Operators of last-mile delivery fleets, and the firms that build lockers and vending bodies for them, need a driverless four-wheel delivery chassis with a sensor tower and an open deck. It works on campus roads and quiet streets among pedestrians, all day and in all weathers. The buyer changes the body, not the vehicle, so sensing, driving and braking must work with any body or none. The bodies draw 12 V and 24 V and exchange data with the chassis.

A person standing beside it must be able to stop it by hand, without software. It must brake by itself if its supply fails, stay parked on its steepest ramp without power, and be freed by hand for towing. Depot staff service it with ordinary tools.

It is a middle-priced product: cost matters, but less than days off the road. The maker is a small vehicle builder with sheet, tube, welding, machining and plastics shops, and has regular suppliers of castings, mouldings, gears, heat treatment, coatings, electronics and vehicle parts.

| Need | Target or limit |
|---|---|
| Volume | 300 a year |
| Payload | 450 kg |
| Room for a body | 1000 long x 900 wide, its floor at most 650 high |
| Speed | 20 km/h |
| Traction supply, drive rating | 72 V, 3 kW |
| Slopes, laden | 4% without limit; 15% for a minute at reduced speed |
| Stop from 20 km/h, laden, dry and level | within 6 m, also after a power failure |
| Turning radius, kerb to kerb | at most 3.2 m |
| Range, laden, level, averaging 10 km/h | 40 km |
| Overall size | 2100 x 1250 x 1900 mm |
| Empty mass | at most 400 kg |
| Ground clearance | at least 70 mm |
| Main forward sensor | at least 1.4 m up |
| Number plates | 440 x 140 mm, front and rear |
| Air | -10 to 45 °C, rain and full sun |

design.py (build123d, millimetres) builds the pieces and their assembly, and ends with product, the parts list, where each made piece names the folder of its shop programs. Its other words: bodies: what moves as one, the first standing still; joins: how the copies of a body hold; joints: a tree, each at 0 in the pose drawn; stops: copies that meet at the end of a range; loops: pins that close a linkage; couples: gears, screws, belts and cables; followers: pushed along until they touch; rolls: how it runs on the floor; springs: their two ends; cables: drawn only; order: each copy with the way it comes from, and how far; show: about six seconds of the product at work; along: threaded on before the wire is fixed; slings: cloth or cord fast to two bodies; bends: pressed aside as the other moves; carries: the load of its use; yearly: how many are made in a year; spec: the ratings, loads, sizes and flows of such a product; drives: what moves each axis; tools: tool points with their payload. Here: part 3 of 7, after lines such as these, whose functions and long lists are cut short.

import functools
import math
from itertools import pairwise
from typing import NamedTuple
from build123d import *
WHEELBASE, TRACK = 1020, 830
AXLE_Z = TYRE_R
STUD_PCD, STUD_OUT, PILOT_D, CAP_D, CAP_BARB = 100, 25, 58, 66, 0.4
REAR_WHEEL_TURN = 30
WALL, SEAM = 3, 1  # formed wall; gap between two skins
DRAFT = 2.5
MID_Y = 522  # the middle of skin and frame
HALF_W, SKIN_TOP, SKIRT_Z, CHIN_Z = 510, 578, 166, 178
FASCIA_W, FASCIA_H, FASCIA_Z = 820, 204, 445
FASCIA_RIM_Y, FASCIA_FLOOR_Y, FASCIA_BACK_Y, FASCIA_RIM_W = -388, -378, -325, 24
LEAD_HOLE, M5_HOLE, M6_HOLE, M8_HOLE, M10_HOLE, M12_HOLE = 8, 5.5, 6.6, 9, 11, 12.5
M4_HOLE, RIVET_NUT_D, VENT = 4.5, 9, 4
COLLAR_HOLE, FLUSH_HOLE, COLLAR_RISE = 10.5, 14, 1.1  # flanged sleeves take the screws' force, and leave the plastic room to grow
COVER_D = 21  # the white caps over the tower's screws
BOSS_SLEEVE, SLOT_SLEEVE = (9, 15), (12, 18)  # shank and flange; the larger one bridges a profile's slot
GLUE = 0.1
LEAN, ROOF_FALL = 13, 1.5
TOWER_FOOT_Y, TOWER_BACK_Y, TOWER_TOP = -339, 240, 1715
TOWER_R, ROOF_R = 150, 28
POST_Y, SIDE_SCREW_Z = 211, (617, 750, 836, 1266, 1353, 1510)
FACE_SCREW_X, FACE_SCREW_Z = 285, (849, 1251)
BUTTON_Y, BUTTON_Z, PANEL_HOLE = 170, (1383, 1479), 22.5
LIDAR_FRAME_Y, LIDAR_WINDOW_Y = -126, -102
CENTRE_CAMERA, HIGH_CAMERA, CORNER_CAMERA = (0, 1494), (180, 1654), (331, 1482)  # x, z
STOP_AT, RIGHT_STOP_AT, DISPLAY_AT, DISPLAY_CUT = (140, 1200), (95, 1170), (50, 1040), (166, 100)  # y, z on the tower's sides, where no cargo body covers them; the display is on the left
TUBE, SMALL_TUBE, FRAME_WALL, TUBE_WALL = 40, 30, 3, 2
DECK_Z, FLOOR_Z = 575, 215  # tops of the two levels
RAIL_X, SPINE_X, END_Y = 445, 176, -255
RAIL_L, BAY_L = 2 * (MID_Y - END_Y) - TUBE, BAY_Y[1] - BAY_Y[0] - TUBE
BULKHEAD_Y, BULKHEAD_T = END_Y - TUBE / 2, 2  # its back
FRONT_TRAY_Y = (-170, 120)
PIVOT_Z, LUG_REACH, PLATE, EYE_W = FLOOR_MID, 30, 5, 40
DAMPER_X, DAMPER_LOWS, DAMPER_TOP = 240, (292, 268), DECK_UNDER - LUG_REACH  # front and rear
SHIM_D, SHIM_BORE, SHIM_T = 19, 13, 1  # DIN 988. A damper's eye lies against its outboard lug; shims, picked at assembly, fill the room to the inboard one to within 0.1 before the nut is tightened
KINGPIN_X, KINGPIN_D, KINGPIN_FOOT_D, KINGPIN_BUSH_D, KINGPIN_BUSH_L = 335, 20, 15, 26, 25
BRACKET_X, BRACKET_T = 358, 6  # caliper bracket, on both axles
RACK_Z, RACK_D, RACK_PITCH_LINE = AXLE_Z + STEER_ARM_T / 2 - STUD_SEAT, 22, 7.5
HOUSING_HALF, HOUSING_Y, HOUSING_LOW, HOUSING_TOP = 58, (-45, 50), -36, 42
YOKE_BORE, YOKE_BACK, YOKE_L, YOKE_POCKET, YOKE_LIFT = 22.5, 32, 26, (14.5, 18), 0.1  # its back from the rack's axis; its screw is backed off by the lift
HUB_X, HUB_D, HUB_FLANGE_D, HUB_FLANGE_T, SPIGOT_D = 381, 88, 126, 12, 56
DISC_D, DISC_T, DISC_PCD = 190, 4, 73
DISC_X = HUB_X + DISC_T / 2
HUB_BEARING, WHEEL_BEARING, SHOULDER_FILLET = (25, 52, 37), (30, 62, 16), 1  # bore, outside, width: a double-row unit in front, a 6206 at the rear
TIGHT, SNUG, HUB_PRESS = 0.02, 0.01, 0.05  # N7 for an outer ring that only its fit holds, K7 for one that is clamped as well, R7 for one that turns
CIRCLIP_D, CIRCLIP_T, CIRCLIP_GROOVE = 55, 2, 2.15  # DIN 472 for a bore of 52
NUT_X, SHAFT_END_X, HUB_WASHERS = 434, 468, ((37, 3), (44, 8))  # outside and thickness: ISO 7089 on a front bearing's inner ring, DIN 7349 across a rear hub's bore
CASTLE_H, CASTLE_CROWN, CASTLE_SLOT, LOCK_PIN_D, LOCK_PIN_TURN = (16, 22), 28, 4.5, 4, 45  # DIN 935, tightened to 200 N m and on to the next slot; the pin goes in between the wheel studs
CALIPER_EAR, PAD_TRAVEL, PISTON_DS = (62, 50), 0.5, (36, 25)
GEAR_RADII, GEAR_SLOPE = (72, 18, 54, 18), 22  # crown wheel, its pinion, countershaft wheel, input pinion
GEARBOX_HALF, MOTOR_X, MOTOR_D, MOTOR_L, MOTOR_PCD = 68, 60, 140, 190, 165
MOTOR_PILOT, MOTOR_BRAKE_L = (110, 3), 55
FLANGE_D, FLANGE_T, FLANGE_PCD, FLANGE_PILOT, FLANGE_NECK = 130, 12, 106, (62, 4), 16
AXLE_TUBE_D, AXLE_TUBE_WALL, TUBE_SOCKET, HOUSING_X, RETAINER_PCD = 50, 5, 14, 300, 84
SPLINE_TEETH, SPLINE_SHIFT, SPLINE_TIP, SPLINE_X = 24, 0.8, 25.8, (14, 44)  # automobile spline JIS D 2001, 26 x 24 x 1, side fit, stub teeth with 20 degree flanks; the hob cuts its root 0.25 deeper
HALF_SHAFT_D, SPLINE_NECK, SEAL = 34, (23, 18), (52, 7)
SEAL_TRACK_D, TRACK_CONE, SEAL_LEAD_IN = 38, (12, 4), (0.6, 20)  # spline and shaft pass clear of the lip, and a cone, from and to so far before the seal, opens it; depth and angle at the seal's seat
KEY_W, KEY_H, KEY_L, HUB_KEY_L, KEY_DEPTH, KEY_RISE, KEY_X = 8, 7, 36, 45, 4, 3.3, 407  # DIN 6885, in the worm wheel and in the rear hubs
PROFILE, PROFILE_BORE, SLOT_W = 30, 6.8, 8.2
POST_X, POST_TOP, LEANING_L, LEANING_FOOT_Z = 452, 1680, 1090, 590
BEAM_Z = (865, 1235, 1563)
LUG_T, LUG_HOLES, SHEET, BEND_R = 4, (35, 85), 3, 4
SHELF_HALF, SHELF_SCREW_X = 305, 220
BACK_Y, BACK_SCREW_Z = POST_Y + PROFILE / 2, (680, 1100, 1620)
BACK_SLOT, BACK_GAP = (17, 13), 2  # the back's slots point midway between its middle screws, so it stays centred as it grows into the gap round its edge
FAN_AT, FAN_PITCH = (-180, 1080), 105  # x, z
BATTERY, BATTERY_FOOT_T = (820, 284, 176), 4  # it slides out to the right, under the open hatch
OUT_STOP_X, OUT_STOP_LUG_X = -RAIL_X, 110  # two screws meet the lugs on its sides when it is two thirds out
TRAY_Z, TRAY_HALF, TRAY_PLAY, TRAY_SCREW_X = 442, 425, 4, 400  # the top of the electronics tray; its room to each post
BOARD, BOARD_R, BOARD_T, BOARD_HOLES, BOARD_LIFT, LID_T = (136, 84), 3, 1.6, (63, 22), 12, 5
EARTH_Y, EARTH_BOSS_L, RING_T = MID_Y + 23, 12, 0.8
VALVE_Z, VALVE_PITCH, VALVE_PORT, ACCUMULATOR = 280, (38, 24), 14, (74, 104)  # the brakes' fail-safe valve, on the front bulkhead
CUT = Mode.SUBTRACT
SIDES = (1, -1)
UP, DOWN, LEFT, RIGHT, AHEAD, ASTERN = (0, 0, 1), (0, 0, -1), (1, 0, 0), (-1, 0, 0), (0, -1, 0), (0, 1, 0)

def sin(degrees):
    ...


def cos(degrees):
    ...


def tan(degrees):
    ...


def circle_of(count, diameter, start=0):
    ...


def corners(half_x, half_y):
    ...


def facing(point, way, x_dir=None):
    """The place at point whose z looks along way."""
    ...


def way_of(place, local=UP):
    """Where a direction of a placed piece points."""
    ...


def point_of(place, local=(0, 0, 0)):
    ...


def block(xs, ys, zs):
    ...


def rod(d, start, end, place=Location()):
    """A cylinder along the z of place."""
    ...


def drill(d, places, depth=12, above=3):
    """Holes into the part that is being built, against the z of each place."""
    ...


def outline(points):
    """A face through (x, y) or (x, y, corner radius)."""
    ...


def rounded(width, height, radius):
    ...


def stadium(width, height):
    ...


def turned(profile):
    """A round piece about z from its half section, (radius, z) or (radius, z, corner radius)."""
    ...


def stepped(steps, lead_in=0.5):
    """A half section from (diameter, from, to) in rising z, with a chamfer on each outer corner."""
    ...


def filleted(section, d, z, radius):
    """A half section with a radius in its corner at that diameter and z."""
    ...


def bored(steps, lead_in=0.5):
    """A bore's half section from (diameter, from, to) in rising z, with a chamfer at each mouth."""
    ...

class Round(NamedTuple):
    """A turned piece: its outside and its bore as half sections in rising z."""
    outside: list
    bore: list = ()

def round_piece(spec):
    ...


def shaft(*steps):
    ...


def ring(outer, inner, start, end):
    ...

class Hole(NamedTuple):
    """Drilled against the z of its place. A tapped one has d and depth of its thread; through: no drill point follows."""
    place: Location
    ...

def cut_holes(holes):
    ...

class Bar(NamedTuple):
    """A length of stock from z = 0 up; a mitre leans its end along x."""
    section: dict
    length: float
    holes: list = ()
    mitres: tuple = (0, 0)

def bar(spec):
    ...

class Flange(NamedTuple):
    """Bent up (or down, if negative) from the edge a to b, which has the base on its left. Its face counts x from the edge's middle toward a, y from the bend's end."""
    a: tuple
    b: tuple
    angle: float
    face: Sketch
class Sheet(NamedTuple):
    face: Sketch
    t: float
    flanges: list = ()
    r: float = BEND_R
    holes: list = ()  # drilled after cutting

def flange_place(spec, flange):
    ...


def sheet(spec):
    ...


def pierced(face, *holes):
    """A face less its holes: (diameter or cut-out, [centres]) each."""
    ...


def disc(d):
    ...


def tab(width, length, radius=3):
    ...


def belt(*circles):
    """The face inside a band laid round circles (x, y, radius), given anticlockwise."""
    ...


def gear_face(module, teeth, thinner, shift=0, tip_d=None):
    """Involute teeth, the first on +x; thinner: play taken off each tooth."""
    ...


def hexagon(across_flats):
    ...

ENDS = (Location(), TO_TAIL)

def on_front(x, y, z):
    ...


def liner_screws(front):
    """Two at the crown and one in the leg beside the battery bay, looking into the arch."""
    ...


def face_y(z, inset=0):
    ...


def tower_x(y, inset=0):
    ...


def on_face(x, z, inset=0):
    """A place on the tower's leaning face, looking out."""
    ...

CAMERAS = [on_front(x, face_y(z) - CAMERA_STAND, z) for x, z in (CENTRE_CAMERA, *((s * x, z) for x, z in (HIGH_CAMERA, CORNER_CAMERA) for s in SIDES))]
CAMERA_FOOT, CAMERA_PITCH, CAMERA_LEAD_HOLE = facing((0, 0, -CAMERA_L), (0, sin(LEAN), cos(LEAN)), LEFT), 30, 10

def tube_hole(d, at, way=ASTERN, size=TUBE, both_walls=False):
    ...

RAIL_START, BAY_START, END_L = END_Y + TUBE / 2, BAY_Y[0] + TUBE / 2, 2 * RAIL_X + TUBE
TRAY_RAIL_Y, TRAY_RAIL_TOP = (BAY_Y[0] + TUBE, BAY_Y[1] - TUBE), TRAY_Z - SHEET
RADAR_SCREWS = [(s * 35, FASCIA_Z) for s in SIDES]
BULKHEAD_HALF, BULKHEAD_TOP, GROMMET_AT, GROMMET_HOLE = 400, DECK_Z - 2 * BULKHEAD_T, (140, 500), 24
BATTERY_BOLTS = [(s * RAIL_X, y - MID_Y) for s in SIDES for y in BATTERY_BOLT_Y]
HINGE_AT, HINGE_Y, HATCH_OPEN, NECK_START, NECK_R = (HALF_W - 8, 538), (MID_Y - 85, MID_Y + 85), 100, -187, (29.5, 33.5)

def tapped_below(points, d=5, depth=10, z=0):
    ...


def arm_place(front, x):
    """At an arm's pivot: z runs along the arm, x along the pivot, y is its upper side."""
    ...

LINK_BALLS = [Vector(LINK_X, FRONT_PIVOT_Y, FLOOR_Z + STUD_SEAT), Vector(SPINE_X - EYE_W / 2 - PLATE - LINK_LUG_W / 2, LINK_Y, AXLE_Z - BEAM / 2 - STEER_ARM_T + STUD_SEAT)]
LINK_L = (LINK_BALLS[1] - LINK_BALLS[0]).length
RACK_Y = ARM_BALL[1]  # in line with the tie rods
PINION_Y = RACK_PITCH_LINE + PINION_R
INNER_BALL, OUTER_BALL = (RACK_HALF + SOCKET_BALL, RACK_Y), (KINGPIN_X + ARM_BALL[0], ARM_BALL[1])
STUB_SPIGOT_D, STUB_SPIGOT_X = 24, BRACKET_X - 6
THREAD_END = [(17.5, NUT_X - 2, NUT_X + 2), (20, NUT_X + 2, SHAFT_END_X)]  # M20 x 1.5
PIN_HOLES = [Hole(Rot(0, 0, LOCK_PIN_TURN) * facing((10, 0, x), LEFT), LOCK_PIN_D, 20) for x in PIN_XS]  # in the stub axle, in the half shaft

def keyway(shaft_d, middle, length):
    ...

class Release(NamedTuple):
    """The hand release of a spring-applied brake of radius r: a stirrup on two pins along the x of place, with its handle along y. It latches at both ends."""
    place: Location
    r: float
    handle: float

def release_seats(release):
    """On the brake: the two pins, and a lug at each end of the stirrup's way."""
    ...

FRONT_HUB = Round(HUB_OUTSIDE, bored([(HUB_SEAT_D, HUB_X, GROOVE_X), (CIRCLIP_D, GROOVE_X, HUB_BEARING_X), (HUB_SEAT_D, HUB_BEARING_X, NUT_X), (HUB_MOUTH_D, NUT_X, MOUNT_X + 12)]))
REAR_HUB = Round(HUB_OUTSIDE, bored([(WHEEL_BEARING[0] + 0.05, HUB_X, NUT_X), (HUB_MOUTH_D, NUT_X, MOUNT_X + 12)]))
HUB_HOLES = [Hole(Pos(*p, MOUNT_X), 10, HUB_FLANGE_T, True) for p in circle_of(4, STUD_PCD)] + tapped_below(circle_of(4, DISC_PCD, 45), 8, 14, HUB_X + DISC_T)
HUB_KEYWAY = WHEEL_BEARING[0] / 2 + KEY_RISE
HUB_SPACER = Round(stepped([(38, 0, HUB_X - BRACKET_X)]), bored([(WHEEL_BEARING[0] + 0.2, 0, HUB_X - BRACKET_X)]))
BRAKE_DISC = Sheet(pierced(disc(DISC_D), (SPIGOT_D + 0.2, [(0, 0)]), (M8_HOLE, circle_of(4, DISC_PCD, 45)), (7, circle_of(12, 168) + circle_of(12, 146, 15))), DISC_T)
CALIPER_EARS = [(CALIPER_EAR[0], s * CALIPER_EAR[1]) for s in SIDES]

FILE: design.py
def caliper_bracket(back, *holes):
    """x looks ahead; the caliper stands between its two ears."""
    x, y = CALIPER_EAR
    half = [(-back, back, back * 0.6), (22, back + 3, 10), (x - 8, y + 13, 12), (x + 12, y + 13, 10), (x + 12, y - 12, 6), (54, y - 12, 4)]
    return Sheet(pierced(outline(half + [(px, -py, r) for px, py, r in half[::-1]]), (M8_HOLE, CALIPER_EARS), *holes), BRACKET_T)


FRONT_BRACKET = caliper_bracket(30, (STUB_SPIGOT_D + 0.2, [(0, 0)]))
REAR_BRACKET = caliper_bracket(48, (54, [(0, 0)]), (M8_HOLE, circle_of(4, RETAINER_PCD, 45)))


def make_front_hub():
    with BuildPart() as hub:
        add(round_piece(FRONT_HUB))
        cut_holes(HUB_HOLES)
    return hub.part


def make_rear_hub():
    with BuildPart() as hub:
        add(round_piece(REAR_HUB))
        add(block((0, HUB_KEYWAY), (-KEY_W / 2, KEY_W / 2), (HUB_X, NUT_X)), mode=CUT)
        cut_holes(HUB_HOLES)
    return hub.part


def make_circlip():
    with BuildPart() as clip:
        extrude(pierced(disc(CIRCLIP_D), (CIRCLIP_D - 7.5, [(1, 0)]), (rounded(20, 8, 1), [(CIRCLIP_D / 2, 0)])), CIRCLIP_T)
        for s in SIDES:
            extrude(Pos(22.5, s * 7.5) * pierced(disc(7), (2.5, [(0, 0)])), CIRCLIP_T)
    return clip.part


def make_hub_spacer():
    return round_piece(HUB_SPACER)


def make_brake_disc():
    return sheet(BRAKE_DISC)


def make_front_bracket():
    return sheet(FRONT_BRACKET)


def make_rear_bracket():
    return sheet(REAR_BRACKET)


PISTON_R, PISTON_BACK = 78, DISC_X - 30
CALIPER_HOLES = tapped_below(CALIPER_EARS, 8, 12, BRACKET_X + BRACKET_T)
HOSE_PORT, PARKING_PLUG = (100, -22, DISC_X - 38), (PISTON_R + 14, 34, DISC_X - 100)


def caliper(parking):
    with BuildPart() as body:
        extrude(Pos(0, 0, DISC_X - 38) * outline([(57, -34, 6), (106, -34, 10), (116, 0, 60), (106, 34, 10), (57, 34, 6)]), 62, dir=UP)
        for x, y in CALIPER_EARS:
            extrude(Pos(0, 0, BRACKET_X + BRACKET_T) * belt((x, y, 10), (x + 12, y * 0.55, 14)), 12, dir=UP)
        if parking:  # gear housing, motor and hand release of the parking brake
            extrude(Pos(0, 0, DISC_X - 60) * belt((PISTON_R, 0, 20), (*PARKING_PLUG[:2], 20)), 22, dir=UP)
            add(rod(36, PARKING_PLUG[2], DISC_X - 60, Pos(*PARKING_PLUG[:2])))
            extrude(Pos(PISTON_R, 0, DISC_X - 60) * hexagon(10), -8)
        add(rod(DISC_D + 4, DISC_X - DISC_T / 2 - PAD_TRAVEL, DISC_X + DISC_T / 2 + PAD_TRAVEL), mode=CUT)
        add(rod(PISTON_DS[parking] + 0.1, PISTON_BACK, DISC_X, Pos(PISTON_R, 0)), mode=CUT)
        extrude(Pos(PISTON_R, 0, DISC_X - 11.1) * rounded(32.4, 50.4, 8), 10, mode=CUT)
        drill(8, [h.place for h in CALIPER_HOLES])
    return body.part


def make_front_caliper():
    return caliper(False)


def make_rear_caliper():
    return caliper(True)


def make_brake_piston(axle):
    with BuildPart() as piston:
        add(rod(PISTON_DS[axle], PISTON_BACK, DISC_X - 11, Pos(PISTON_R, 0)))
        extrude(Pos(PISTON_R, 0, DISC_X - 11) * rounded(32, 50, 8), 11 - DISC_T / 2 - PAD_TRAVEL)
    return piston.part


# ================================================================ Rear drive: z counts to the left along the axle, x astern, y up
COUNTER_AT, INPUT_AT = (Pos(r * cos(GEAR_SLOPE), r * sin(GEAR_SLOPE)) for r in (sum(GEAR_RADII[:2]), sum(GEAR_RADII)))
SLOW_STAGE, FAST_STAGE, CASE_ROOM = (-38, -14), (18, 38), 42
GEAR_RATIOS = (GEAR_RADII[0] / GEAR_RADII[1], GEAR_RADII[2] / GEAR_RADII[3])
MOTOR_SCREWS = [INPUT_AT * Pos(*p, MOTOR_X) for p in circle_of(4, MOTOR_PCD, 45)]

FLANGE_SCREWS = circle_of(6, FLANGE_PCD)
GEARBOX_HOLES = [Hole(p, 8, 12, True) for p in MOTOR_SCREWS] + [Hole(facing((*p, s * GEARBOX_HALF), (0, 0, s)), 10, 21, True, False) for s in SIDES for p in FLANGE_SCREWS]
REAR_BEARING_X, HALF_SHAFT_SEAT_D = BRACKET_X - WHEEL_BEARING[2], WHEEL_BEARING[0] + 0.01  # k5
SEAL_X, NECK_X = REAR_BEARING_X - SEAL[1] - 3, SPLINE_X[1] + SPLINE_NECK[1]
# The tube is welded into sockets in flange and housing. Then the flange's face and pilot and the bearing's seat are finished, so that they run true to each other
FLANGE_BACK, SOCKET_D, TUBE_BORE = GEARBOX_HALF + FLANGE_T, AXLE_TUBE_D + 0.2, AXLE_TUBE_D - 2 * AXLE_TUBE_WALL
TUBE_START, PILOT_X, FLANGE_PILOT_D = FLANGE_BACK + FLANGE_NECK - TUBE_SOCKET, GEARBOX_HALF - FLANGE_PILOT[1], FLANGE_PILOT[0] - 0.04
HOUSING_SEATS = [(SEAL[0], SEAL_X, REAR_BEARING_X), (WHEEL_BEARING[1] - SNUG, REAR_BEARING_X, BRACKET_X)]


def axle_flange(stock=0):
    return Round(stepped([(FLANGE_PILOT_D + 2 * stock, PILOT_X, GEARBOX_HALF - stock), (FLANGE_D, GEARBOX_HALF - stock, FLANGE_BACK), (64, FLANGE_BACK, FLANGE_BACK + FLANGE_NECK)]),
                 bored([(TUBE_BORE, PILOT_X, TUBE_START), (SOCKET_D, TUBE_START, FLANGE_BACK + FLANGE_NECK)]))


def bearing_housing(stock=0):
    bore = bored([(SOCKET_D, HOUSING_X, HOUSING_X + TUBE_SOCKET), (TUBE_BORE, HOUSING_X + TUBE_SOCKET, SEAL_X), *((d - 2 * stock, start, end) for d, start, end in HOUSING_SEATS)])
    (depth, angle), r = SEAL_LEAD_IN, SEAL[0] / 2 - stock
    k = bore.index((r, REAR_BEARING_X))
    bore[k:k + 1] = [(r, REAR_BEARING_X - (depth + stock) / tan(angle)), (r + depth + stock, REAR_BEARING_X)]
    return Round(stepped([(62, HOUSING_X, SEAL_X - 6), (74, SEAL_X - 6, BRACKET_X - 12), (100, BRACKET_X - 12, BRACKET_X)]), bore)


FLANGE_HOLES = [Hole(facing((*p, GEARBOX_HALF), DOWN), M10_HOLE, FLANGE_T) for p in FLANGE_SCREWS]
AXLE_TUBE = Bar({"type": "tube", "d": AXLE_TUBE_D, "wall": AXLE_TUBE_WALL}, HOUSING_X + TUBE_SOCKET - TUBE_START)
RETAINER_HOLES = [Hole(Pos(*p, BRACKET_X), 8, 12, True) for p in circle_of(4, RETAINER_PCD, 45)]


CONE_X = [SEAL_X - before for before in TRACK_CONE]


def half_shaft(tip_d=SPLINE_TIP, stock=0):
    """stock: what is ground off the seal's track and the bearing's seat."""
    track, seat = SEAL_TRACK_D + 2 * stock, HALF_SHAFT_SEAT_D + 2 * stock
    inner = stepped([(tip_d, *SPLINE_X), (SPLINE_NECK[0], SPLINE_X[1], NECK_X), (HALF_SHAFT_D, NECK_X, CONE_X[0])])[:-2]
    outer = stepped([(track, CONE_X[1], REAR_BEARING_X), (seat, REAR_BEARING_X, NUT_X - 2), *THREAD_END])[2:]
    return Round(filleted([*inner, (HALF_SHAFT_D / 2, CONE_X[0]), (track / 2, CONE_X[1]), *outer], seat, REAR_BEARING_X, SHOULDER_FILLET))


def spline_face(play, tip_d=SPLINE_TIP):
    return gear_face(1, SPLINE_TEETH, play, SPLINE_SHIFT, tip_d)


def make_axle_flange():
    with BuildPart() as flange:
        add(round_piece(axle_flange()))
        cut_holes(FLANGE_HOLES)
    return flange.part


def make_axle_tube():
    return bar(AXLE_TUBE)


def make_bearing_housing():
    with BuildPart() as housing:
        add(round_piece(bearing_housing()))
        cut_holes(RETAINER_HOLES)
    return housing.part


def make_half_shaft():
    with BuildPart() as part:
        add(round_piece(half_shaft()))
        extrude(Pos(0, 0, SPLINE_X[0]) * pierced(disc(40), (spline_face(0.05, SPLINE_TIP + 0.2), [(0, 0)])), SPLINE_X[1] - SPLINE_X[0], mode=CUT)
        add(keyway(WHEEL_BEARING[0], KEY_X, HUB_KEY_L), mode=CUT)
        cut_holes(PIN_HOLES[1:])
    return part.part


def make_key(length):
    with BuildPart() as key:
        extrude(stadium(length, KEY_W), KEY_H)
    return key.part


def make_lip_seal():
    (r, w), lip = (SEAL[0] / 2, SEAL[1]), SEAL_TRACK_D / 2
    return turned([(r, 0), (r, w), (lip + 2, w), (lip, w - 2), (lip, w - 3), (lip + 2, w - 1.5), (r - 1.5, w - 1.5), (r - 1.5, 0)])


def make_gearbox_case():
    band = lambda grow: belt((0, 0, GEAR_RADII[0] + grow), (*tuple(INPUT_AT.position)[:2], GEAR_RADII[3] + 26 + grow))
    with BuildPart() as case:
        extrude(band(10), CASE_ROOM + 6, both=True)
        extrude(band(17), 6, both=True)  # the flange where its halves meet
        add(rod(FLANGE_D, -GEARBOX_HALF, GEARBOX_HALF))
        extrude(INPUT_AT * Pos(0, 0, MOTOR_X - 12) * rounded(MOTOR_D, MOTOR_D, 12), 12)
        add([rod(40, -55, 55, at) for at in (COUNTER_AT, INPUT_AT)])
        add(facing((0, 0, 24), AHEAD) * shaft((20, 80, 88)))  # drain plug
        add(facing((0, 0, 24), ASTERN) * shaft((8, 80, 98), (16, 98, 108)))  # breather
        extrude(band(4), CASE_ROOM, both=True, mode=CUT)
        add([rod(46.1, -48, 48), rod(TUBE_BORE, -GEARBOX_HALF, GEARBOX_HALF), rod(20.1, -50, 50, COUNTER_AT), rod(20.1, -50, 0, INPUT_AT), rod(30.1, 0, MOTOR_X, INPUT_AT)], mode=CUT)
        drill(FLANGE_PILOT[0], [facing((0, 0, s * GEARBOX_HALF), (0, 0, s)) for s in SIDES], FLANGE_PILOT[1] + 1, 0)
        drill(MOTOR_PILOT[0], [INPUT_AT * Pos(0, 0, MOTOR_X)], MOTOR_PILOT[1] + 0.5, 0)
        for hole in GEARBOX_HOLES:
            drill(hole.d, [hole.place], hole.depth + 0.5, 0)
    return case.part


def make_differential():
    with BuildPart() as cage:
        add(shaft((46, -47.9, SLOW_STAGE[0]), (2 * GEAR_RADII[0] - 0.5, *SLOW_STAGE), (68, SLOW_STAGE[1], 34), (46, 34, 47.9)))
        add(shaft((34.2, -48, -26.1), (56, -26.1, 26.1), (34.2, 26.1, 48)), mode=CUT)
        add(rod(10, -30, 30, facing((0, 0, 0), LEFT)))  # cross pin, with its thrust block and the two planets
        add(rod(20, -12.4, 12.4))
        add([facing((0, 0, 0), (s, 0, 0)) * turned([(0, 15), (11, 15), (17, 25), (17, 29), (0, 29)]) for s in SIDES])
    return cage.part


def make_side_gear():
    with BuildPart() as gear:
        add(turned([(0, 12.5), (15, 12.5), (25, 18.5), (25, 26), (17, 26), (17, 47.8), (0, 47.8)]))
        extrude(Pos(0, 0, SPLINE_X[0] - 0.5) * spline_face(-0.05, SPLINE_TIP + 0.2), 40, mode=CUT)
        add(rod(SPLINE_TEETH, SPLINE_X[0] - 0.5, 48), mode=CUT)
    return gear.part


def make_countershaft():
    return shaft((20, -49.9, SLOW_STAGE[0]), (2 * GEAR_RADII[1] - 0.5, *SLOW_STAGE), (26, SLOW_STAGE[1], FAST_STAGE[0]), (2 * GEAR_RADII[2] - 0.5, *FAST_STAGE), (20, FAST_STAGE[1], 49.9))


def motor_stub(grow):
    """The motor's shaft end, with its key."""
    with BuildSketch(mode=Mode.PRIVATE) as end:
        Circle(9.5 + grow)
        with Locations((6, 0)):
            Rectangle(12 + 2 * grow, 6 + 2 * grow)
    return end.sketch


def make_input_pinion():
    with BuildPart() as pinion:
        add(shaft((20, -49.9, FAST_STAGE[0]), (2 * GEAR_RADII[3] - 0.5, *FAST_STAGE), (34, FAST_STAGE[1], CASE_ROOM - 0.1), (30, CASE_ROOM - 0.1, MOTOR_X - MOTOR_PILOT[1] - 1)))
        extrude(Pos(0, 0, MOTOR_X - 31) * motor_stub(0.02), 30, mode=CUT)
    return pinion.part


TERMINALS = (0, MOTOR_D / 2 + 14, MOTOR_X + 55)  # the middle of the terminal box
BRAKE_END = MOTOR_X + MOTOR_L + MOTOR_BRAKE_L
MOTOR_RELEASE = Release(Pos(0, 0, BRAKE_END - 20) * Rot(0, 0, -120), MOTOR_D / 2, 120)  # a hand reaches it under the tail


def make_drive_stator():
    r, end = MOTOR_D / 2, MOTOR_X + MOTOR_L
    with BuildPart() as stator:
        extrude(Pos(0, 0, MOTOR_X) * pierced(rounded(MOTOR_D, MOTOR_D, 12), (M8_HOLE, circle_of(4, MOTOR_PCD, 45))), 10)
        add([rod(MOTOR_D - 14, MOTOR_X, end), ring(MOTOR_PILOT[0] - 0.04, 90, MOTOR_X - MOTOR_PILOT[1], MOTOR_X)])
        with BuildSketch(Plane.XY.offset(MOTOR_X + 10)):
            with PolarLocations(r - 5, 24):
                Rectangle(10, 3)
        extrude(amount=MOTOR_L - 25)
        add(block((-35, 35), (r - 10, TERMINALS[1] + 14), (TERMINALS[2] - 35, TERMINALS[2] + 35)))
        add(shaft((25.1, MOTOR_X, MOTOR_X + 22), (80, MOTOR_X + 22, end - 22), (25.1, end - 22, end)), mode=CUT)
    return stator.part


def make_drive_rotor():
    end = MOTOR_X + MOTOR_L
    with BuildPart() as rotor:
        add(shaft((25, MOTOR_X, MOTOR_X + 22.1), (32, MOTOR_X + 22.1, MOTOR_X + 35), (78.6, MOTOR_X + 35, end - 35), (32, end - 35, end - 22.1), (25, end - 22.1, BRAKE_END - 1), (8, BRAKE_END - 1, BRAKE_END + 14)))
        extrude(Pos(0, 0, MOTOR_X - 30) * motor_stub(0), 30)
    return rotor.part


def make_motor_brake():
    """Its springs apply it whenever its coil has no current; disc and armature inside aren't drawn"""
    r, start = MOTOR_D / 2, MOTOR_X + MOTOR_L
    with BuildPart() as brake:
        add(turned([(12.6, start), (r, start), (r, BRAKE_END - 6), (r - 6, BRAKE_END), (12.6, BRAKE_END)]))
        add(release_seats(MOTOR_RELEASE))
    return brake.part


def make_drive_encoder():
    return turned([(r, BRAKE_END + z) for r, z in ((4.1, 0), (32, 0), (32, 20), (29, 24), (0, 24), (0, 15), (4.1, 15))])


# ================================================================ Tower frame
def profile_outline():
    """30 x 30 with four 8 mm slots."""
    h, lip = PROFILE / 2, SLOT_W / 2
    side = [(h, 1.5 - h), (h, -lip), (h - 2.2, -lip), (h - 2.2, -8.2), (h - 5, -8.2), (h - 9, -4), (h - 9, 4), (h - 5, 8.2), (h - 2.2, 8.2), (h - 2.2, lip), (h, lip), (h, h - 1.5)]
    return [(round(x * cos(a) - y * sin(a), 3), round(x * sin(a) + y * cos(a), 3)) for a in (0, 90, 180, 270) for x, y in side]


SLOTTED = {"type": "polygon", "outline": profile_outline(), "holes": [circle_of(36, PROFILE_BORE)]}
TOWER_BEAM_L = 2 * POST_X - PROFILE
TOWER_POST = Bar(SLOTTED, POST_TOP - DECK_Z, [tube_hole(M8_HOLE, z - DECK_Z, LEFT, PROFILE, True) for z in BEAM_Z])
LEANING_POST = Bar(SLOTTED, LEANING_L)
TOWER_BEAM = Bar(SLOTTED, TOWER_BEAM_L, [Hole(p, 8, 24, True) for p in (facing((0, 0, 0), DOWN), Pos(0, 0, TOWER_BEAM_L))])
LEANING_FEET = [facing(on_face(s * FACE_SCREW_X, LEANING_FOOT_Z, WALL + PROFILE / 2).position, (0, sin(LEAN), cos(LEAN)), LEFT) for s in SIDES]
POST_LUG = Sheet(pierced(outline([(-55, 0), (13, 0), (13, LUG_HOLES[1] + 14, 6), (-13, LUG_HOLES[1] + 14, 6)]), (M6_HOLE, [(0, z) for z in LUG_HOLES])), LUG_T)
LEANING_HOLES = [point_of(LEANING_FEET[0], (0, 0, s))[1:] for s in LUG_HOLES]
LEANING_LUG = Sheet(pierced(outline([(BULKHEAD_Y + 4, DECK_Z), (BULKHEAD_Y + TUBE - 4, DECK_Z), (LEANING_HOLES[1][0] + 12, LEANING_HOLES[1][1] + 16, 10), (LEANING_HOLES[1][0] - 9, LEANING_HOLES[1][1] + 16, 6),
                                     (LEANING_HOLES[0][0] - 16, LEANING_HOLES[0][1] - 14, 8)]), (M6_HOLE, LEANING_HOLES)), LUG_T)
SHELL_BOSS_L, FLUSH_HEAD = tower_x(POST_Y, WALL + GLUE) - POST_X - PROFILE / 2, 13.44
SHELL_BOSS = Bar({"type": "round", "d": 25}, SHELL_BOSS_L, [Hole(Pos(0, 0, SHELL_BOSS_L), M6_HOLE, SHELL_BOSS_L)], (0, DRAFT))


class Unit(NamedTuple):
    """A bought box that is screwed down from below: its middle on its tray, its size, and half the pitch of its screws."""
    at: tuple
    size: tuple
    pitch: tuple


COMPUTER, TELEMATICS = Unit((-40, 30), (260, 190, 80), (110, 75)), Unit((190, 60), (80, 120, 34), (0, 45))
PARKING_DRIVER, PARKING_Z = Unit((-20, -130), (150, 90, 40), (65, 0)), BEAM_Z[0] + PROFILE / 2 - 20  # hangs under the computer's shelf, screwed from above; the height of its leads
LIDAR, RECEIVER = Unit((0, LIDAR_WINDOW_Y + 62), (120, 110, 80), (40, 0)), Unit((0, 120), (130, 80, 36), (45, 0))
ANTENNAS = [Unit((s * 215, 70), (110, 110, 50), (30, 0)) for s in SIDES]
BRAKE_UNIT, BACKUP, STEERING_DRIVER = Unit((-65, -105), (190, 130, 150), (70, 45)), Unit((110, -90), (98, 151, 100), (0, 55)), Unit((-20, 90), (160, 100, 45), (60, 0))
POWER_MODULE = Unit((120, 95), (70, 100, 36), (0, 35))
# The fuse box stands just behind the left hatch; no other fuse has to be changed
INVERTER, FUSE_BOX, CONTACTOR = Unit((135, MID_Y + 10), (170, 220, 72), (65, 90)), Unit((370, MID_Y - 60), (90, 120, 52), (0, 45)), Unit((370, MID_Y + 80), (66, 66, 62), (0, 22))
CONVERTERS = [Unit((x, MID_Y + 85), (130, 84, 44), (50, 0)) for x in (-220, -60)]
CONTROLLER, SONAR_BOX = Unit((-65, MID_Y - 62), (172, 120, 50), (78, 52)), Unit((-255, MID_Y - 65), (70, 100, 30), (0, 35))
RADAR, HORN = Unit((0, 0), (124, 84, 30), (RADAR_SCREWS[0][0], 0)), Unit((0, 0), (96, 96, 40), (RADAR_SCREWS[0][0], 0))
BRAKE_VALVE = Unit((0, 0), (100, 70, 64), VALVE_PITCH)


def feet(unit):
    return sorted(set(corners(*unit.pitch)))


def unit_screws(*units):
    return [(u.at[0] + x, u.at[1] + y) for u in units for x, y in feet(u)]


def shelf(beam_z, units, half, rows, cameras=()):
    """Lies on a tower beam; its flange turns down behind the leaning posts, and is screwed to them in so many rows."""
    under = beam_z + PROFILE / 2
    front = face_y(under - BEND_R, WALL + PROFILE + SHEET + BEND_R)
    base = outline([(-half, front), (half, front), (half, BACK_Y - 1, 8), (-half, BACK_Y - 1, 8)])
    spec = Sheet(pierced(base, (M6_HOLE, [(s * SHELF_SCREW_X, POST_Y) for s in SIDES]), (M5_HOLE, unit_screws(*units)), (rounded(*LOOM_HOLE), [SHELF_LOOM])), SHEET)
    flange = Flange((-half, front), (half, front), LEAN - 90, None)
    seats = [point_of((Pos(0, 0, under) * flange_place(spec, flange)).inverse() * camera * CAMERA_FOOT)[:2] for camera in cameras]
    face = pierced(tab(2 * half, rows[-1] + 14), (M6_HOLE, [(s * FACE_SCREW_X, y) for s in SIDES for y in rows]), *camera_holes(seats))
    return spec._replace(flanges=[flange._replace(face=face)])


def camera_holes(seats):
    return [(M4_HOLE, [(x, y + s * CAMERA_PITCH / 2) for x, y in seats for s in SIDES]), (CAMERA_LEAD_HOLE, seats)] if seats else []


SHELF_LOOM, LOOM_HOLE, SHELF_ROWS = (-252, 160), (84, 44, 12), [(22,), (22, 108)]
COMPUTER_SHELF = shelf(BEAM_Z[0], [COMPUTER, TELEMATICS, PARKING_DRIVER], SHELF_HALF, SHELF_ROWS[0])
SENSOR_SHELF = shelf(BEAM_Z[2], [LIDAR, RECEIVER, *ANTENNAS], CORNER_CAMERA[0] + 17, SHELF_ROWS[1], CAMERAS[:1] + CAMERAS[3:])
# The high cameras' brackets lie behind the leaning posts; the origin is on the post, level with the camera
BRACKET_LEVEL, BRACKET_RUN, BRACKET_ROWS = HIGH_CAMERA[1] + (WALL + PROFILE) * sin(LEAN), HIGH_CAMERA[0] - FACE_SCREW_X, (-25, -55)
CAMERA_BRACKET = Sheet(pierced(outline([(BRACKET_RUN - 16, -24, 5), (-20, -67, 8), (14, -67, 5), (14, -10, 5), (BRACKET_RUN + 16, 24, 5), (BRACKET_RUN - 16, 24, 5)]),
                               (M6_HOLE, [(0, y) for y in BRACKET_ROWS]), *camera_holes([(BRACKET_RUN, 0)])), SHEET)
FRONT_UNITS = [BRAKE_UNIT, BACKUP, STEERING_DRIVER, POWER_MODULE]
FRONT_TRAY = Sheet(pierced(Pos(0, -20) * rounded(430, 370, 15), (7, [(s * SPINE_X, y) for s in SIDES for y in FRONT_TRAY_Y]), (M5_HOLE, unit_screws(*FRONT_UNITS))), SHEET)
TRAY_EDGE, PANEL_SEATS = BAY_L / 2 - TRAY_PLAY, (-105, 25, 70, 115)  # charge socket, two CAN ports, power outlet
ISOLATOR_SEAT, ISOLATOR, ISOLATOR_NECK, ISOLATOR_PITCH = -35, (64, 48, 44), 24, 24  # its neck drops into a notch, and its box lies behind the panel
STUD_BOOT, STUD_PITCH = (18, 32), 16
TRAY_UNITS, PANEL_RISE, PANEL_HALF = [INVERTER, FUSE_BOX, CONTACTOR, SONAR_BOX, *CONVERTERS, CONTROLLER], 26, 140
TRAY_SLOT_X, TRAY_SLOT_Y, TRAY_SLOT = -362, MID_Y - 44, (36, 146, 12)
TRAY_SCREWS = [(s * TRAY_SCREW_X, y) for y in TRAY_RAIL_Y for s in SIDES]
ISOLATOR_SCREWS = [(ISOLATOR_SEAT + s * ISOLATOR_PITCH, PANEL_RISE) for s in SIDES]
SERVICE_PANEL = pierced(tab(2 * PANEL_HALF, 58, 8), (PANEL_HOLE, [(u, PANEL_RISE) for u in PANEL_SEATS]), (M5_HOLE, ISOLATOR_SCREWS), (stadium(ISOLATOR_NECK + 1, ISOLATOR_NECK + 81), [(ISOLATOR_SEAT, PANEL_RISE + 40)]))
ELECTRONICS_TRAY = Sheet(pierced(Pos(0, MID_Y) * rounded(2 * TRAY_HALF, 2 * TRAY_EDGE, 10), (M5_HOLE, unit_screws(*TRAY_UNITS)), (8, TRAY_SCREWS), (rounded(*TRAY_SLOT), [(TRAY_SLOT_X, TRAY_SLOT_Y)])), SHEET,
                         [Flange((-TRAY_HALF, MID_Y + PANEL_HALF), (-TRAY_HALF, MID_Y - PANEL_HALF), 90, SERVICE_PANEL)])
BACK_HALF, BACK_FOOT, BACK_TOP = tower_x(BACK_Y, WALL + BACK_GAP), SKIN_TOP + BACK_GAP, TOWER_TOP - WALL - BACK_GAP
BACK_SCREWS = [(s * POST_X, z) for s in SIDES for z in BACK_SCREW_Z]
BACK_SLOTS = [(Rot(0, 0, math.degrees(math.atan2(z - BACK_SCREW_Z[1], x))) * stadium(*BACK_SLOT), [(x, z)]) for x, z in BACK_SCREWS]
FAN_SCREWS = [(FAN_AT[0] + x, FAN_AT[1] + z) for x, z in corners(FAN_PITCH / 2, FAN_PITCH / 2)]
TOWER_BACK = Sheet(pierced(outline([(-BACK_HALF, BACK_FOOT), (BACK_HALF, BACK_FOOT), (BACK_HALF, BACK_TOP, ROOF_R - WALL), (-BACK_HALF, BACK_TOP, ROOF_R - WALL)]), *BACK_SLOTS, (M4_HOLE, FAN_SCREWS),
                           (stadium(90, 7), [(FAN_AT[0], FAN_AT[1] + 12 * k) for k in range(-4, 5)] + [(x, 930 + 12 * k) for x in (130, 240) for k in range(6)])), WALL)


def make_tower_post():
    return bar(TOWER_POST)


def make_leaning_post():
    return bar(LEANING_POST)


def make_tower_beam():
    return bar(TOWER_BEAM)


def make_post_lug():
    return sheet(POST_LUG)


def make_leaning_lug():
    return sheet(LEANING_LUG)


def make_computer_shelf():
    return sheet(COMPUTER_SHELF)


def make_sensor_shelf():
    return sheet(SENSOR_SHELF)


def make_camera_bracket():
    return sheet(CAMERA_BRACKET)


def make_front_tray():
    return sheet(FRONT_TRAY)


def make_electronics_tray():
    return sheet(ELECTRONICS_TRAY)


def make_tower_back():
    return sheet(TOWER_BACK)


def make_shell_boss():
    with BuildPart() as part:
        add(bar(SHELL_BOSS))
        add(turned([(0, SHELL_BOSS_L - FLUSH_HEAD / 2), (FLUSH_HEAD / 2 + 1, SHELL_BOSS_L + 1), (0, SHELL_BOSS_L + 1)]), mode=CUT)
    return part.part


def make_slot_nut():
    """For the 8 mm slot: z = 0 is the profile's face, the slot runs along x. Its sprung ball presses on the slot's floor, so it stays where it is put."""
    with BuildPart() as nut:
        extrude(Plane.YZ * outline([(-3.9, -0.6), (3.9, -0.6), (3.9, -2.2), (7.9, -2.2), (7.9, -4.8), (5.4, -7.2), (-5.4, -7.2), (-7.9, -4.8), (-7.9, -2.2), (-3.9, -2.2)]), 10, both=True)
        with Locations((6.5, 0, -7)):
            Sphere(2.02)
        drill(6, [Location()])
    return nut.part


def make_controller_board():
    with BuildPart() as board:
        extrude(pierced(rounded(*BOARD, BOARD_R), (3.2, corners(*BOARD_HOLES)), (1.75, HEADER_PINS), (2.85, HEADER_PEGS)), BOARD_T)
    return board.part


# ================================================================ Bought electrics: each stands on z = 0
def box_unit(unit, fins=0, radius=5):
    x, y, z = unit.size
    with BuildPart() as box:
        extrude(rounded(x, y, radius), z)
        for k in range(fins):
            add(block(((k + 0.75) * x / (fins + 1) - x / 2, (k + 1.25) * x / (fins + 1) - x / 2), (-y, y), (z * 0.75, z)), mode=CUT)
        cut_holes(tapped_below(feet(unit)))
    return box.part


def make_computer():
    return box_unit(COMPUTER, 14)


def make_telematics_box():
    return box_unit(TELEMATICS)


def make_parking_driver():
    return box_unit(PARKING_DRIVER)


def make_lidar():
    return box_unit(LIDAR, radius=12)


def make_receiver():
    return box_unit(RECEIVER)


def make_antenna():
    d, _, h = ANTENNAS[0].size
    with BuildPart() as antenna:
        add(turned([(0, 0), (d / 2, 0), (d / 2, h / 2), (d / 3, h * 0.85), (d / 8, h), (0, h)]))
        cut_holes(tapped_below(feet(ANTENNAS[0])))
    return antenna.part


def make_brake_unit():
    x, y, z = BRAKE_UNIT.size
    with BuildPart() as unit:
        add(box_unit(BRAKE_UNIT._replace(size=(x, y, 70))))  # valve block, pressure sensor and controller
        add(rod(70, -x / 2, 30, facing((0, -20, 100), LEFT)))  # motor of the master cylinder
        extrude(Pos(60, 20, 70) * rounded(60, 70, 12), z - 82)  # reservoir
        add(rod(36, z - 12, z, Pos(60, 20)))
    return unit.part


def make_brake_valve():
    """The brake unit charges its accumulator and holds it shut; without current it opens to all four calipers. The knob underneath lets the pressure off, for towing."""
    (x, y, _), (d, length) = BRAKE_VALVE.size, ACCUMULATOR
    with BuildPart() as valve:
        add(box_unit(BRAKE_VALVE))
        add(facing((x / 2, 0, d / 2 + 3), LEFT) * turned([(0, 0), (12, 0), (12, 16), (d / 2, 16, 24), (d / 2, length, 24), (0, length)]))
        add(facing((-x / 2, 0, d / 2), RIGHT) * shaft((36, 0, 44), (14, 44, 52)))  # coil
        add(facing((0, -y / 2, d / 2), AHEAD) * shaft((10, 0, 16), (32, 16, 30)))
    return valve.part


def make_backup_battery():
    return box_unit(BACKUP, radius=3)


def make_steering_driver():
    return box_unit(STEERING_DRIVER, 8)


def make_power_module():
    return box_unit(POWER_MODULE)


def make_inverter():
    return box_unit(INVERTER, 10)


def make_fuse_box():
    return box_unit(FUSE_BOX)


def make_contactor():
    return box_unit(CONTACTOR, radius=28)


def make_converter():
    return box_unit(CONVERTERS[0], 7)


def make_sonar_box():
    return box_unit(SONAR_BOX)


def make_pod_radar():
    with BuildPart() as radar:
        extrude(rounded(56, 40, 6), -14)
    return radar.part


def make_radar():
    return box_unit(RADAR)


def make_horn():
    return box_unit(HORN, radius=46)


PLUG_X, PLUG_Y, PLUG_TOP = -BATTERY[0] / 2 - 12, (-118, 18), 156  # the block on its right end in which all its leads are plugged


def make_battery():
    x, y, z = BATTERY
    with BuildPart() as pack:
        extrude(rounded(x, y, 10), z)
        extrude(pierced(rounded(END_L, y - 30, 8), (stadium(M10_HOLE, M10_HOLE + 6), BATTERY_BOLTS)), BATTERY_FOOT_T)
        for s in SIDES:  # carrying handles, and lugs for the out-stop
            extrude(Pos(s * (x / 2 + 12), 0, 90) * pierced(rounded(40, 130, 12), (rounded(18, 100, 6), [(s * -1, 0)])), 10)
            extrude(Pos(OUT_STOP_LUG_X, s * y / 2, z - 24) * rounded(20, 28, 3), 20)
        add(block((PLUG_X - 10, -x / 2), PLUG_Y, (PLUG_TOP - 26, PLUG_TOP)))
    return pack.part


FAN_HOLES = [Hole(facing((*p, 0), DOWN), 4, 25, True) for p in corners(FAN_PITCH / 2, FAN_PITCH / 2)]


def make_fan():
    with BuildPart() as fan:
        extrude(pierced(rounded(120, 120, 6), (114, [(0, 0)])), 25)
        add(rod(44, 0, 23))
        with BuildSketch(Plane.XY.offset(1)):
            with PolarLocations(39, 4, 45):
                Rectangle(40, 5)
        extrude(amount=3)
        with BuildSketch(Plane.XY.offset(25)):  # guard
            with GridLocations(0, 8, 1, 15):
                Rectangle(120, 2)
            Circle(59.5, mode=Mode.INTERSECT)
        extrude(amount=-1.5)
        cut_holes(FAN_HOLES)
    return fan.part


def make_display():
    with BuildPart() as display:
        extrude(Pos(0, 0, GLUE) * rounded(DISPLAY_CUT[0] + 16, DISPLAY_CUT[1] + 16, 6), 4)
        extrude(Pos(0, 0, GLUE) * rounded(DISPLAY_CUT[0] - 1, DISPLAY_CUT[1] - 1, 3), -28)
    return display.part


BARREL_D, BARREL_L, BODY_L = 22, 14, 34  # panel fittings: M22 x 1, in the standard 22.5 hole


def panel_fitting(*front):
    return turned([(0, -BODY_L), (10, -BODY_L), (10, -BARREL_L), (BARREL_D / 2, -BARREL_L), (BARREL_D / 2, 0), *front])


def make_push_button():
    return panel_fitting((14.5, 0), (14.5, 1), (13, 2.2), (10, 2.2), (9.5, 1.2), (9, 2), (0, 2))


def make_stop_button():
    return panel_fitting((15, 0), (15, 8), (9, 8), (9, 14), (20, 14), (20, 21), (14, 25), (0, 26))


def make_socket():
    return panel_fitting((15, 0), (15, 3), (11, 3), (11, 14), (8, 14), (8, 4), (0, 4))


ISOLATOR_HOLES = [Hole(Pos(s * ISOLATOR_PITCH, 0, -SHEET), 5, 10, True, False) for s in SIDES]
ISOLATOR_BACK = -SHEET - ISOLATOR[2]


def make_isolator():
    """Its two M8 studs, with the leads' lugs, lie under rubber boots."""
    with BuildPart() as switch:
        extrude(Pos(0, 0, ISOLATOR_BACK) * rounded(*ISOLATOR[:2], 6), ISOLATOR[2])
        add(shaft((ISOLATOR_NECK, -SHEET, 2), (34, 2, 8)))
        extrude(Pos(0, 0, 8) * stadium(10, 44), 18)
        add([rod(STUD_BOOT[0], ISOLATOR_BACK - STUD_BOOT[1], ISOLATOR_BACK, Pos(s * STUD_PITCH, 0)) for s in SIDES])
        cut_holes(ISOLATOR_HOLES)
    return switch.part


# ================================================================ Standard parts: a screw bears on z = 0, a nut stands on it
def screw(d, length, head, key=0):
    with BuildPart() as part:
        add(turned([(0, -length), (d / 2 - 0.6, -length), (d / 2, 0.6 - length), (d / 2, 0), *head]))
        if key:
            extrude(Pos(0, 0, head[-1][1]) * hexagon(key), -0.45 * d, mode=CUT)
    return part.part


def make_button_screw(d, length):  # ISO 7380
    r, h, key = {3: (2.85, 1.65, 2), 4: (3.8, 2.2, 2.5), 5: (4.75, 2.75, 3), 6: (5.25, 3.3, 4), 8: (7, 4.4, 5)}[d]
    return screw(d, length, [(r, 0), (r, 0.15 * h), (0.88 * r, 0.45 * h), (0.68 * r, 0.78 * h), (0.48 * r, h), (0, h)], key)


def make_cap_screw(d, length):  # ISO 4762
    r, key = {6: (5, 5), 8: (6.5, 6), 10: (8, 8)}[d]
    return screw(d, length, [(r, 0), (r, 0.9 * d), (r - 0.1 * d, d), (0, d)], key)


def make_flush_screw(length):  # ISO 10642, M6
    with BuildPart() as part:
        add(turned([(0, -length), (2.4, -length), (3, 0.6 - length), (3, 3 - FLUSH_HEAD / 2), (FLUSH_HEAD / 2, 0), (0, 0)]))
        extrude(hexagon(4), -2.6, mode=CUT)
    return part.part


def make_rivet_nut():  # M6, with a flush head; drawn without the bulge that setting gives it
    return turned([(3, -15), (RIVET_NUT_D / 2 - 0.5, -15), (RIVET_NUT_D / 2, -14), (RIVET_NUT_D / 2, 0), (3, 0)])


ACROSS_FLATS = {6: 10, 10: 16, 12: 18, 14: 21, 20: 30, 22: 26, 24: 36}


def make_hex_bolt(d, length):  # ISO 4017
    with BuildPart() as bolt:
        add(screw(d, length, [(0, 0)]))
        extrude(hexagon(ACROSS_FLATS[d]), {6: 4, 10: 6.4, 12: 7.5}[d])
    return bolt.part


def make_nut(d, height, collar=0):
    with BuildPart() as nut:
        extrude(hexagon(ACROSS_FLATS[d]), height)
        add(rod(0.94 * ACROSS_FLATS[d], 0, height + collar))
        drill(d, [Pos(0, 0, height + collar)], height + collar)
    return nut.part


def make_wheel_nut():  # M10, closed, with a serrated flange
    with BuildPart() as nut:
        extrude(hexagon(15), 10)
        add(turned([(0, 0), (10.5, 0), (10.5, 1.5), (7, 3), (7, 13), (6.2, 16.4), (3.6, 19), (0, 20)]))
        add(rod(10, 0, 13), mode=CUT)
    return nut.part


def make_screw_sleeve(shank, flange, gap=0, length=WALL):
    """The rubber face under its flange lies on the skin; in a liner's arch it touches with its rim."""
    return turned([(3.2, -length), (shank / 2, -length), (shank / 2, gap), (flange / 2, gap), (flange / 2, COLLAR_RISE), (3.2, COLLAR_RISE)])


def make_hole_cap():
    r = COVER_D / 2
    return turned([(0, 1.6), (r - 2, 1.3), (r, 0.8), (r, GLUE), (0, GLUE)])


def make_screw_cap():
    """It grips the flange of the screw's sleeve."""
    r, grip = COVER_D / 2, SLOT_SLEEVE[1] / 2 - 0.02
    return turned([(0, 5.6), (r - 4, 5.2, 4), (r, 2, 3), (r, GLUE), (grip, GLUE), (grip, 1.8), (r - 4.5, 4.4), (0, 4.8)])

def make_grommet():
    r = GROMMET_HOLE / 2
    return turned([(5, -2), (r + 2, -2), (r + 2, 0), (r, 0), (r, BULKHEAD_T), (r + 2, BULKHEAD_T), (r + 2, BULKHEAD_T + 2), (5, BULKHEAD_T + 2)])


def make_edge_trim(width, height, radius):
    """A rubber U section, laid round an opening in a tray or shelf."""
    band = lambda grow: pierced(rounded(width + 2 * grow, height + 2 * grow, radius + grow), (rounded(width - 3, height - 3, radius - 1.5), [(0, 0)]))
    with BuildPart() as trim:
        extrude(band(0), SHEET)
        for z in (-1.5, SHEET):
            extrude(Pos(0, 0, z) * band(5), 1.5)
    return trim.part


def make_earth_lug():
    """The lead enters along -x."""
    with BuildPart() as lug:
        extrude(pierced(belt((0, 0, 6), (14, 0, 2.5)), (6.4, [(0, 0)])), RING_T)
        add(rod(6, 10, 20, facing((0, 0, 2.5), LEFT)))
    return lug.part


def make_tube_plug(size, wall):
    with BuildPart() as plug:
        extrude(rounded(size, size, 2 * wall), 3)
        extrude(pierced(rounded(size - 2 * wall + 0.04, size - 2 * wall + 0.04, wall), (rounded(size - 2 * wall - 3, size - 2 * wall - 3, wall), [(0, 0)])), -10)
    return plug.part


def make_hub_washer(axle):  # for M20
    outside, t = HUB_WASHERS[axle]
    return ring(outside, 21, 0, t)


def make_castle_nut():  # DIN 935, M20 x 1.5
    with BuildPart() as nut:
        extrude(Rot(0, 0, 30) * hexagon(ACROSS_FLATS[20]), CASTLE_H[0])
        add(rod(CASTLE_CROWN, *CASTLE_H))
        add([Rot(0, 0, 60 * k) * block((-CASTLE_CROWN, CASTLE_CROWN), (-CASTLE_SLOT / 2, CASTLE_SLOT / 2), CASTLE_H) for k in range(3)], mode=CUT)
        drill(20, [Pos(0, 0, CASTLE_H[1])], CASTLE_H[1])
    return nut.part


def make_lock_pin():  # ISO 8752; its slit isn't drawn
    return ring(LOCK_PIN_D, 2.4, -CASTLE_CROWN / 2, CASTLE_CROWN / 2)


BEAM_WASHER_T = 2


def make_beam_washer():  # ISO 7093, for M8
    return ring(24, 8.4, 0, BEAM_WASHER_T)


def make_wheel_stud():  # DIN 939
    return shaft((10, -HUB_FLANGE_T, STUD_OUT))


def raceway(bore, outside, width, gap, share):
    """The inner ring's outside, with its groove; the balls and the seals are drawn with the outer ring."""
    land = bore / 2 + share * (outside - bore) + gap
    return [(land - depth, along * width) for depth, along in ((0, 0), (0, 0.3), (0.08 * width, 0.4), (0.08 * width, 0.6), (0, 0.7), (0, 1))]


def make_inner_ring(bore, outside, width, share=0.175, edge=0.3):
    r = bore / 2
    return turned([(r + edge, width), (r, width - edge), (r, edge), (r + edge, 0), *raceway(bore, outside, width, 0, share)])


def make_outer_ring(bore, outside, width, share=0.175):
    return turned([(outside / 2, width), (outside / 2, 0), *raceway(bore, outside, width, 0.03, share)])


# Two sealed 23-way headers, TE AMPSEAL 776087 with different keys, stand on the board's front edge and reach through the case's wall. Their z looks out from its inside, y is up
HEADER_X, HEADER_KEYS, HEADER_DEPTH, HEADER_OVERHANG = (-33, 33), (-8, 8), 18.6, 3  # lamps and supply; signals and coils
HEADER_FLANGE, HEADER_NOSE, NOSE_L, PLUG_L, HEADER_WINDOW = (61, 32), (43, 26), 19, 42, (45, 28)
HEADER_ROWS, HEADER_PITCH, HEADER_ROW_Y = (8, 7, 8), 4, HEADER_DEPTH - 2.05 - HEADER_OVERHANG - BOARD[1] / 2  # pins in each row, from the innermost
HEADER_PINS = [(x + HEADER_PITCH * (k - (n - 1) / 2), HEADER_ROW_Y - HEADER_PITCH * row) for x in HEADER_X for row, n in enumerate(HEADER_ROWS) for k in range(n)]
HEADER_PEGS = [(x + s * 20.5, HEADER_ROW_Y - 4.5) for x in HEADER_X for s in SIDES]
LATCH_Z, LATCH_BARB, LATCH_W = 10, 0.6, 12
HEADER_HOLES = [Hole(Pos(*p), 3, 6, True, False) for p in corners(26.5, 10)]
CASE_FRONT = SHEET - CONTROLLER.size[1] / 2
BOARD_Y = CASE_FRONT + HEADER_OVERHANG + BOARD[1] / 2
HEADERS = [on_front(x, CASE_FRONT, BOARD_LIFT + BOARD_T + HEADER_FLANGE[1] / 2) for x in HEADER_X]
BOARD_BOSSES = [Hole(Pos(x, BOARD_Y + y, BOARD_LIFT), 3, 8, True, False) for x, y in corners(*BOARD_HOLES)]
CASE_HOLES = tapped_below(feet(CONTROLLER)) + [Hole(Pos(*p, CONTROLLER.size[2]), 4, 12, True, False) for p in feet(CONTROLLER)] + BOARD_BOSSES


def make_header(k):
    """Its pins and its flange's seal aren't drawn"""
    (w, h), low = HEADER_NOSE, -HEADER_FLANGE[1] / 2
    with BuildPart() as header:
        extrude(rounded(*HEADER_FLANGE, 3), -HEADER_DEPTH / 2)
        add(block((-19, 19), (low, 8), (-HEADER_DEPTH, -HEADER_DEPTH / 2)))
        extrude(rounded(w, h, 5), NOSE_L)
        extrude(Pos(0, 0, 2) * rounded(w - 4, h - 4, 3), NOSE_L, mode=CUT)
        add(block((HEADER_KEYS[k] - 1, HEADER_KEYS[k] + 1), (2 - h / 2, 4 - h / 2), (2, NOSE_L)))
        extrude(Plane.YZ * outline([(h / 2, LATCH_Z), (h / 2 + LATCH_BARB, LATCH_Z), (h / 2, LATCH_Z + 3)]), LATCH_W / 2, both=True)
        cut_holes(HEADER_HOLES)
    return header.part


def make_header_plug(k):
    (w, h), top = HEADER_NOSE, HEADER_NOSE[1] / 2
    latch = [(top + 0.05, LATCH_Z - 0.1), (top + 0.05, LATCH_Z - 2), (top + 1, LATCH_Z - 4), (top + 2.5, LATCH_Z - 4), (top + 2.5, PLUG_L - 4), (top, PLUG_L - 4), (top, PLUG_L - 8), (top + 1, PLUG_L - 8), (top + 1, LATCH_Z - 0.1)]
    with BuildPart() as plug:
        extrude(Pos(0, 0, 2.5) * rounded(w - 4.2, h - 4.2, 3), NOSE_L)
        add(block((HEADER_KEYS[k] - 1.2, HEADER_KEYS[k] + 1.2), (-top, 4.2 - top), (0, NOSE_L)), mode=CUT)
        extrude(Pos(0, 0, NOSE_L) * rounded(w, h, 5), PLUG_L - NOSE_L)
        extrude(Plane.YZ * outline(latch), LATCH_W / 2, both=True)
    return plug.part


def make_controller_case():
    x, y, z = CONTROLLER.size
    with BuildPart() as case:
        extrude(rounded(x, y, 8), z)
        extrude(Pos(0, 0, SHEET) * rounded(x - 2 * SHEET, y - 2 * SHEET, 5), z, mode=CUT)
        add([rod(14, SHEET, z, Pos(*p)) for p in feet(CONTROLLER)] + [rod(8, SHEET - BOARD_LIFT, 0, hole.place) for hole in BOARD_BOSSES])
        cut_holes(CASE_HOLES)
        for header in HEADERS:
            extrude(header * rounded(*HEADER_WINDOW, 5), SHEET, mode=CUT)
            drill(3.4, [header * hole.place for hole in HEADER_HOLES], 0, SHEET)
    return case.part


def make_controller_lid():
    with BuildPart() as lid:
        extrude(pierced(rounded(*CONTROLLER.size[:2], 8), (M4_HOLE, feet(CONTROLLER))), LID_T)
    return lid.part


# ================================================================ Places. Copies count left before right, front before rear; what is turned round to the tail changes sides
HERE = [Location()]
HUBS = [facing((0, y, AXLE_Z), (s, 0, 0), AHEAD) for y in (0, WHEELBASE) for s in SIDES]
SPUN = HUBS[:2] + [hub * Rot(0, 0, s * REAR_WHEEL_TURN) for hub, s in zip(HUBS[2:], SIDES)]
ARMS = [arm_place(front, s * SPINE_X) for front in (True, False) for s in SIDES]
KINGPINS = [Pos(s * KINGPIN_X, 0, AXLE_Z) * Rot(0, 0, 90 - 90 * s) for s in SIDES]
DAMPERS = [Pos(s * DAMPER_X, y, low) for y, low in zip((0, WHEELBASE), DAMPER_LOWS) for s in SIDES]
DAMPER_TOPS = [Pos(p.position.X, p.position.Y, DAMPER_TOP) for p in DAMPERS]
PLATE_XS, DAMPER_LUG_XS = ([s * x + d for s in SIDES for d in (gap / 2, -gap / 2 - PLATE)] for x, gap in ((SPINE_X, EYE_W), (DAMPER_X - SHIM_T / 2, EYE_W + SHIM_T)))
LINKS = [end * facing(LINK_BALLS[0], LINK_BALLS[1] - LINK_BALLS[0], (LINK_BALLS[1] - LINK_BALLS[0]).cross(Vector(UP))) for end in ENDS]  # y is down
LINK_ENDS = [link * facing((0, 0, z), ASTERN, (0, 0, way)) for link in LINKS for z, way in ((0, -1), (LINK_L, 1))]
LINK_STUDS = [end * facing(ball, DOWN, x_dir) for end in ENDS for ball, x_dir in zip(LINK_BALLS, (RIGHT, LEFT))]  # each axle's: on the frame, on the axle
RACK_AT = Pos(0, RACK_Y, RACK_Z)
PINION_AT = RACK_AT * Pos(0, PINION_Y, 0) * Rot(0, 0, -90)
YOKE_AT = RACK_AT * facing((0, -YOKE_BACK, 0), ASTERN, LEFT)
WORM_BOX = RACK_AT * Pos(0, PINION_Y, HOUSING_TOP)
INNER_BALLS, OUTER_BALLS = ([Vector(s * x, y, RACK_Z) for s in SIDES] for x, y in (INNER_BALL, OUTER_BALL))
TIES = [facing(a, b - a, UP) for a, b in zip(INNER_BALLS, OUTER_BALLS)]
GEARBOX = facing((0, WHEELBASE, AXLE_Z), LEFT, ASTERN)
MOTOR = GEARBOX * INPUT_AT
FASCIAS = [end * on_front(0, FASCIA_BACK_Y, FASCIA_Z) for end in ENDS]
HINGES = [facing((s * HINGE_AT[0], y, HINGE_AT[1]), (0, -s, 0), (s, 0, 0)) for s in SIDES for y in HINGE_Y]
LINER_SCREWS = [facing((s * p.position.X, p.position.Y, p.position.Z), way_of(p), LEFT) for front in (True, False) for s in SIDES for p in liner_screws(front)]
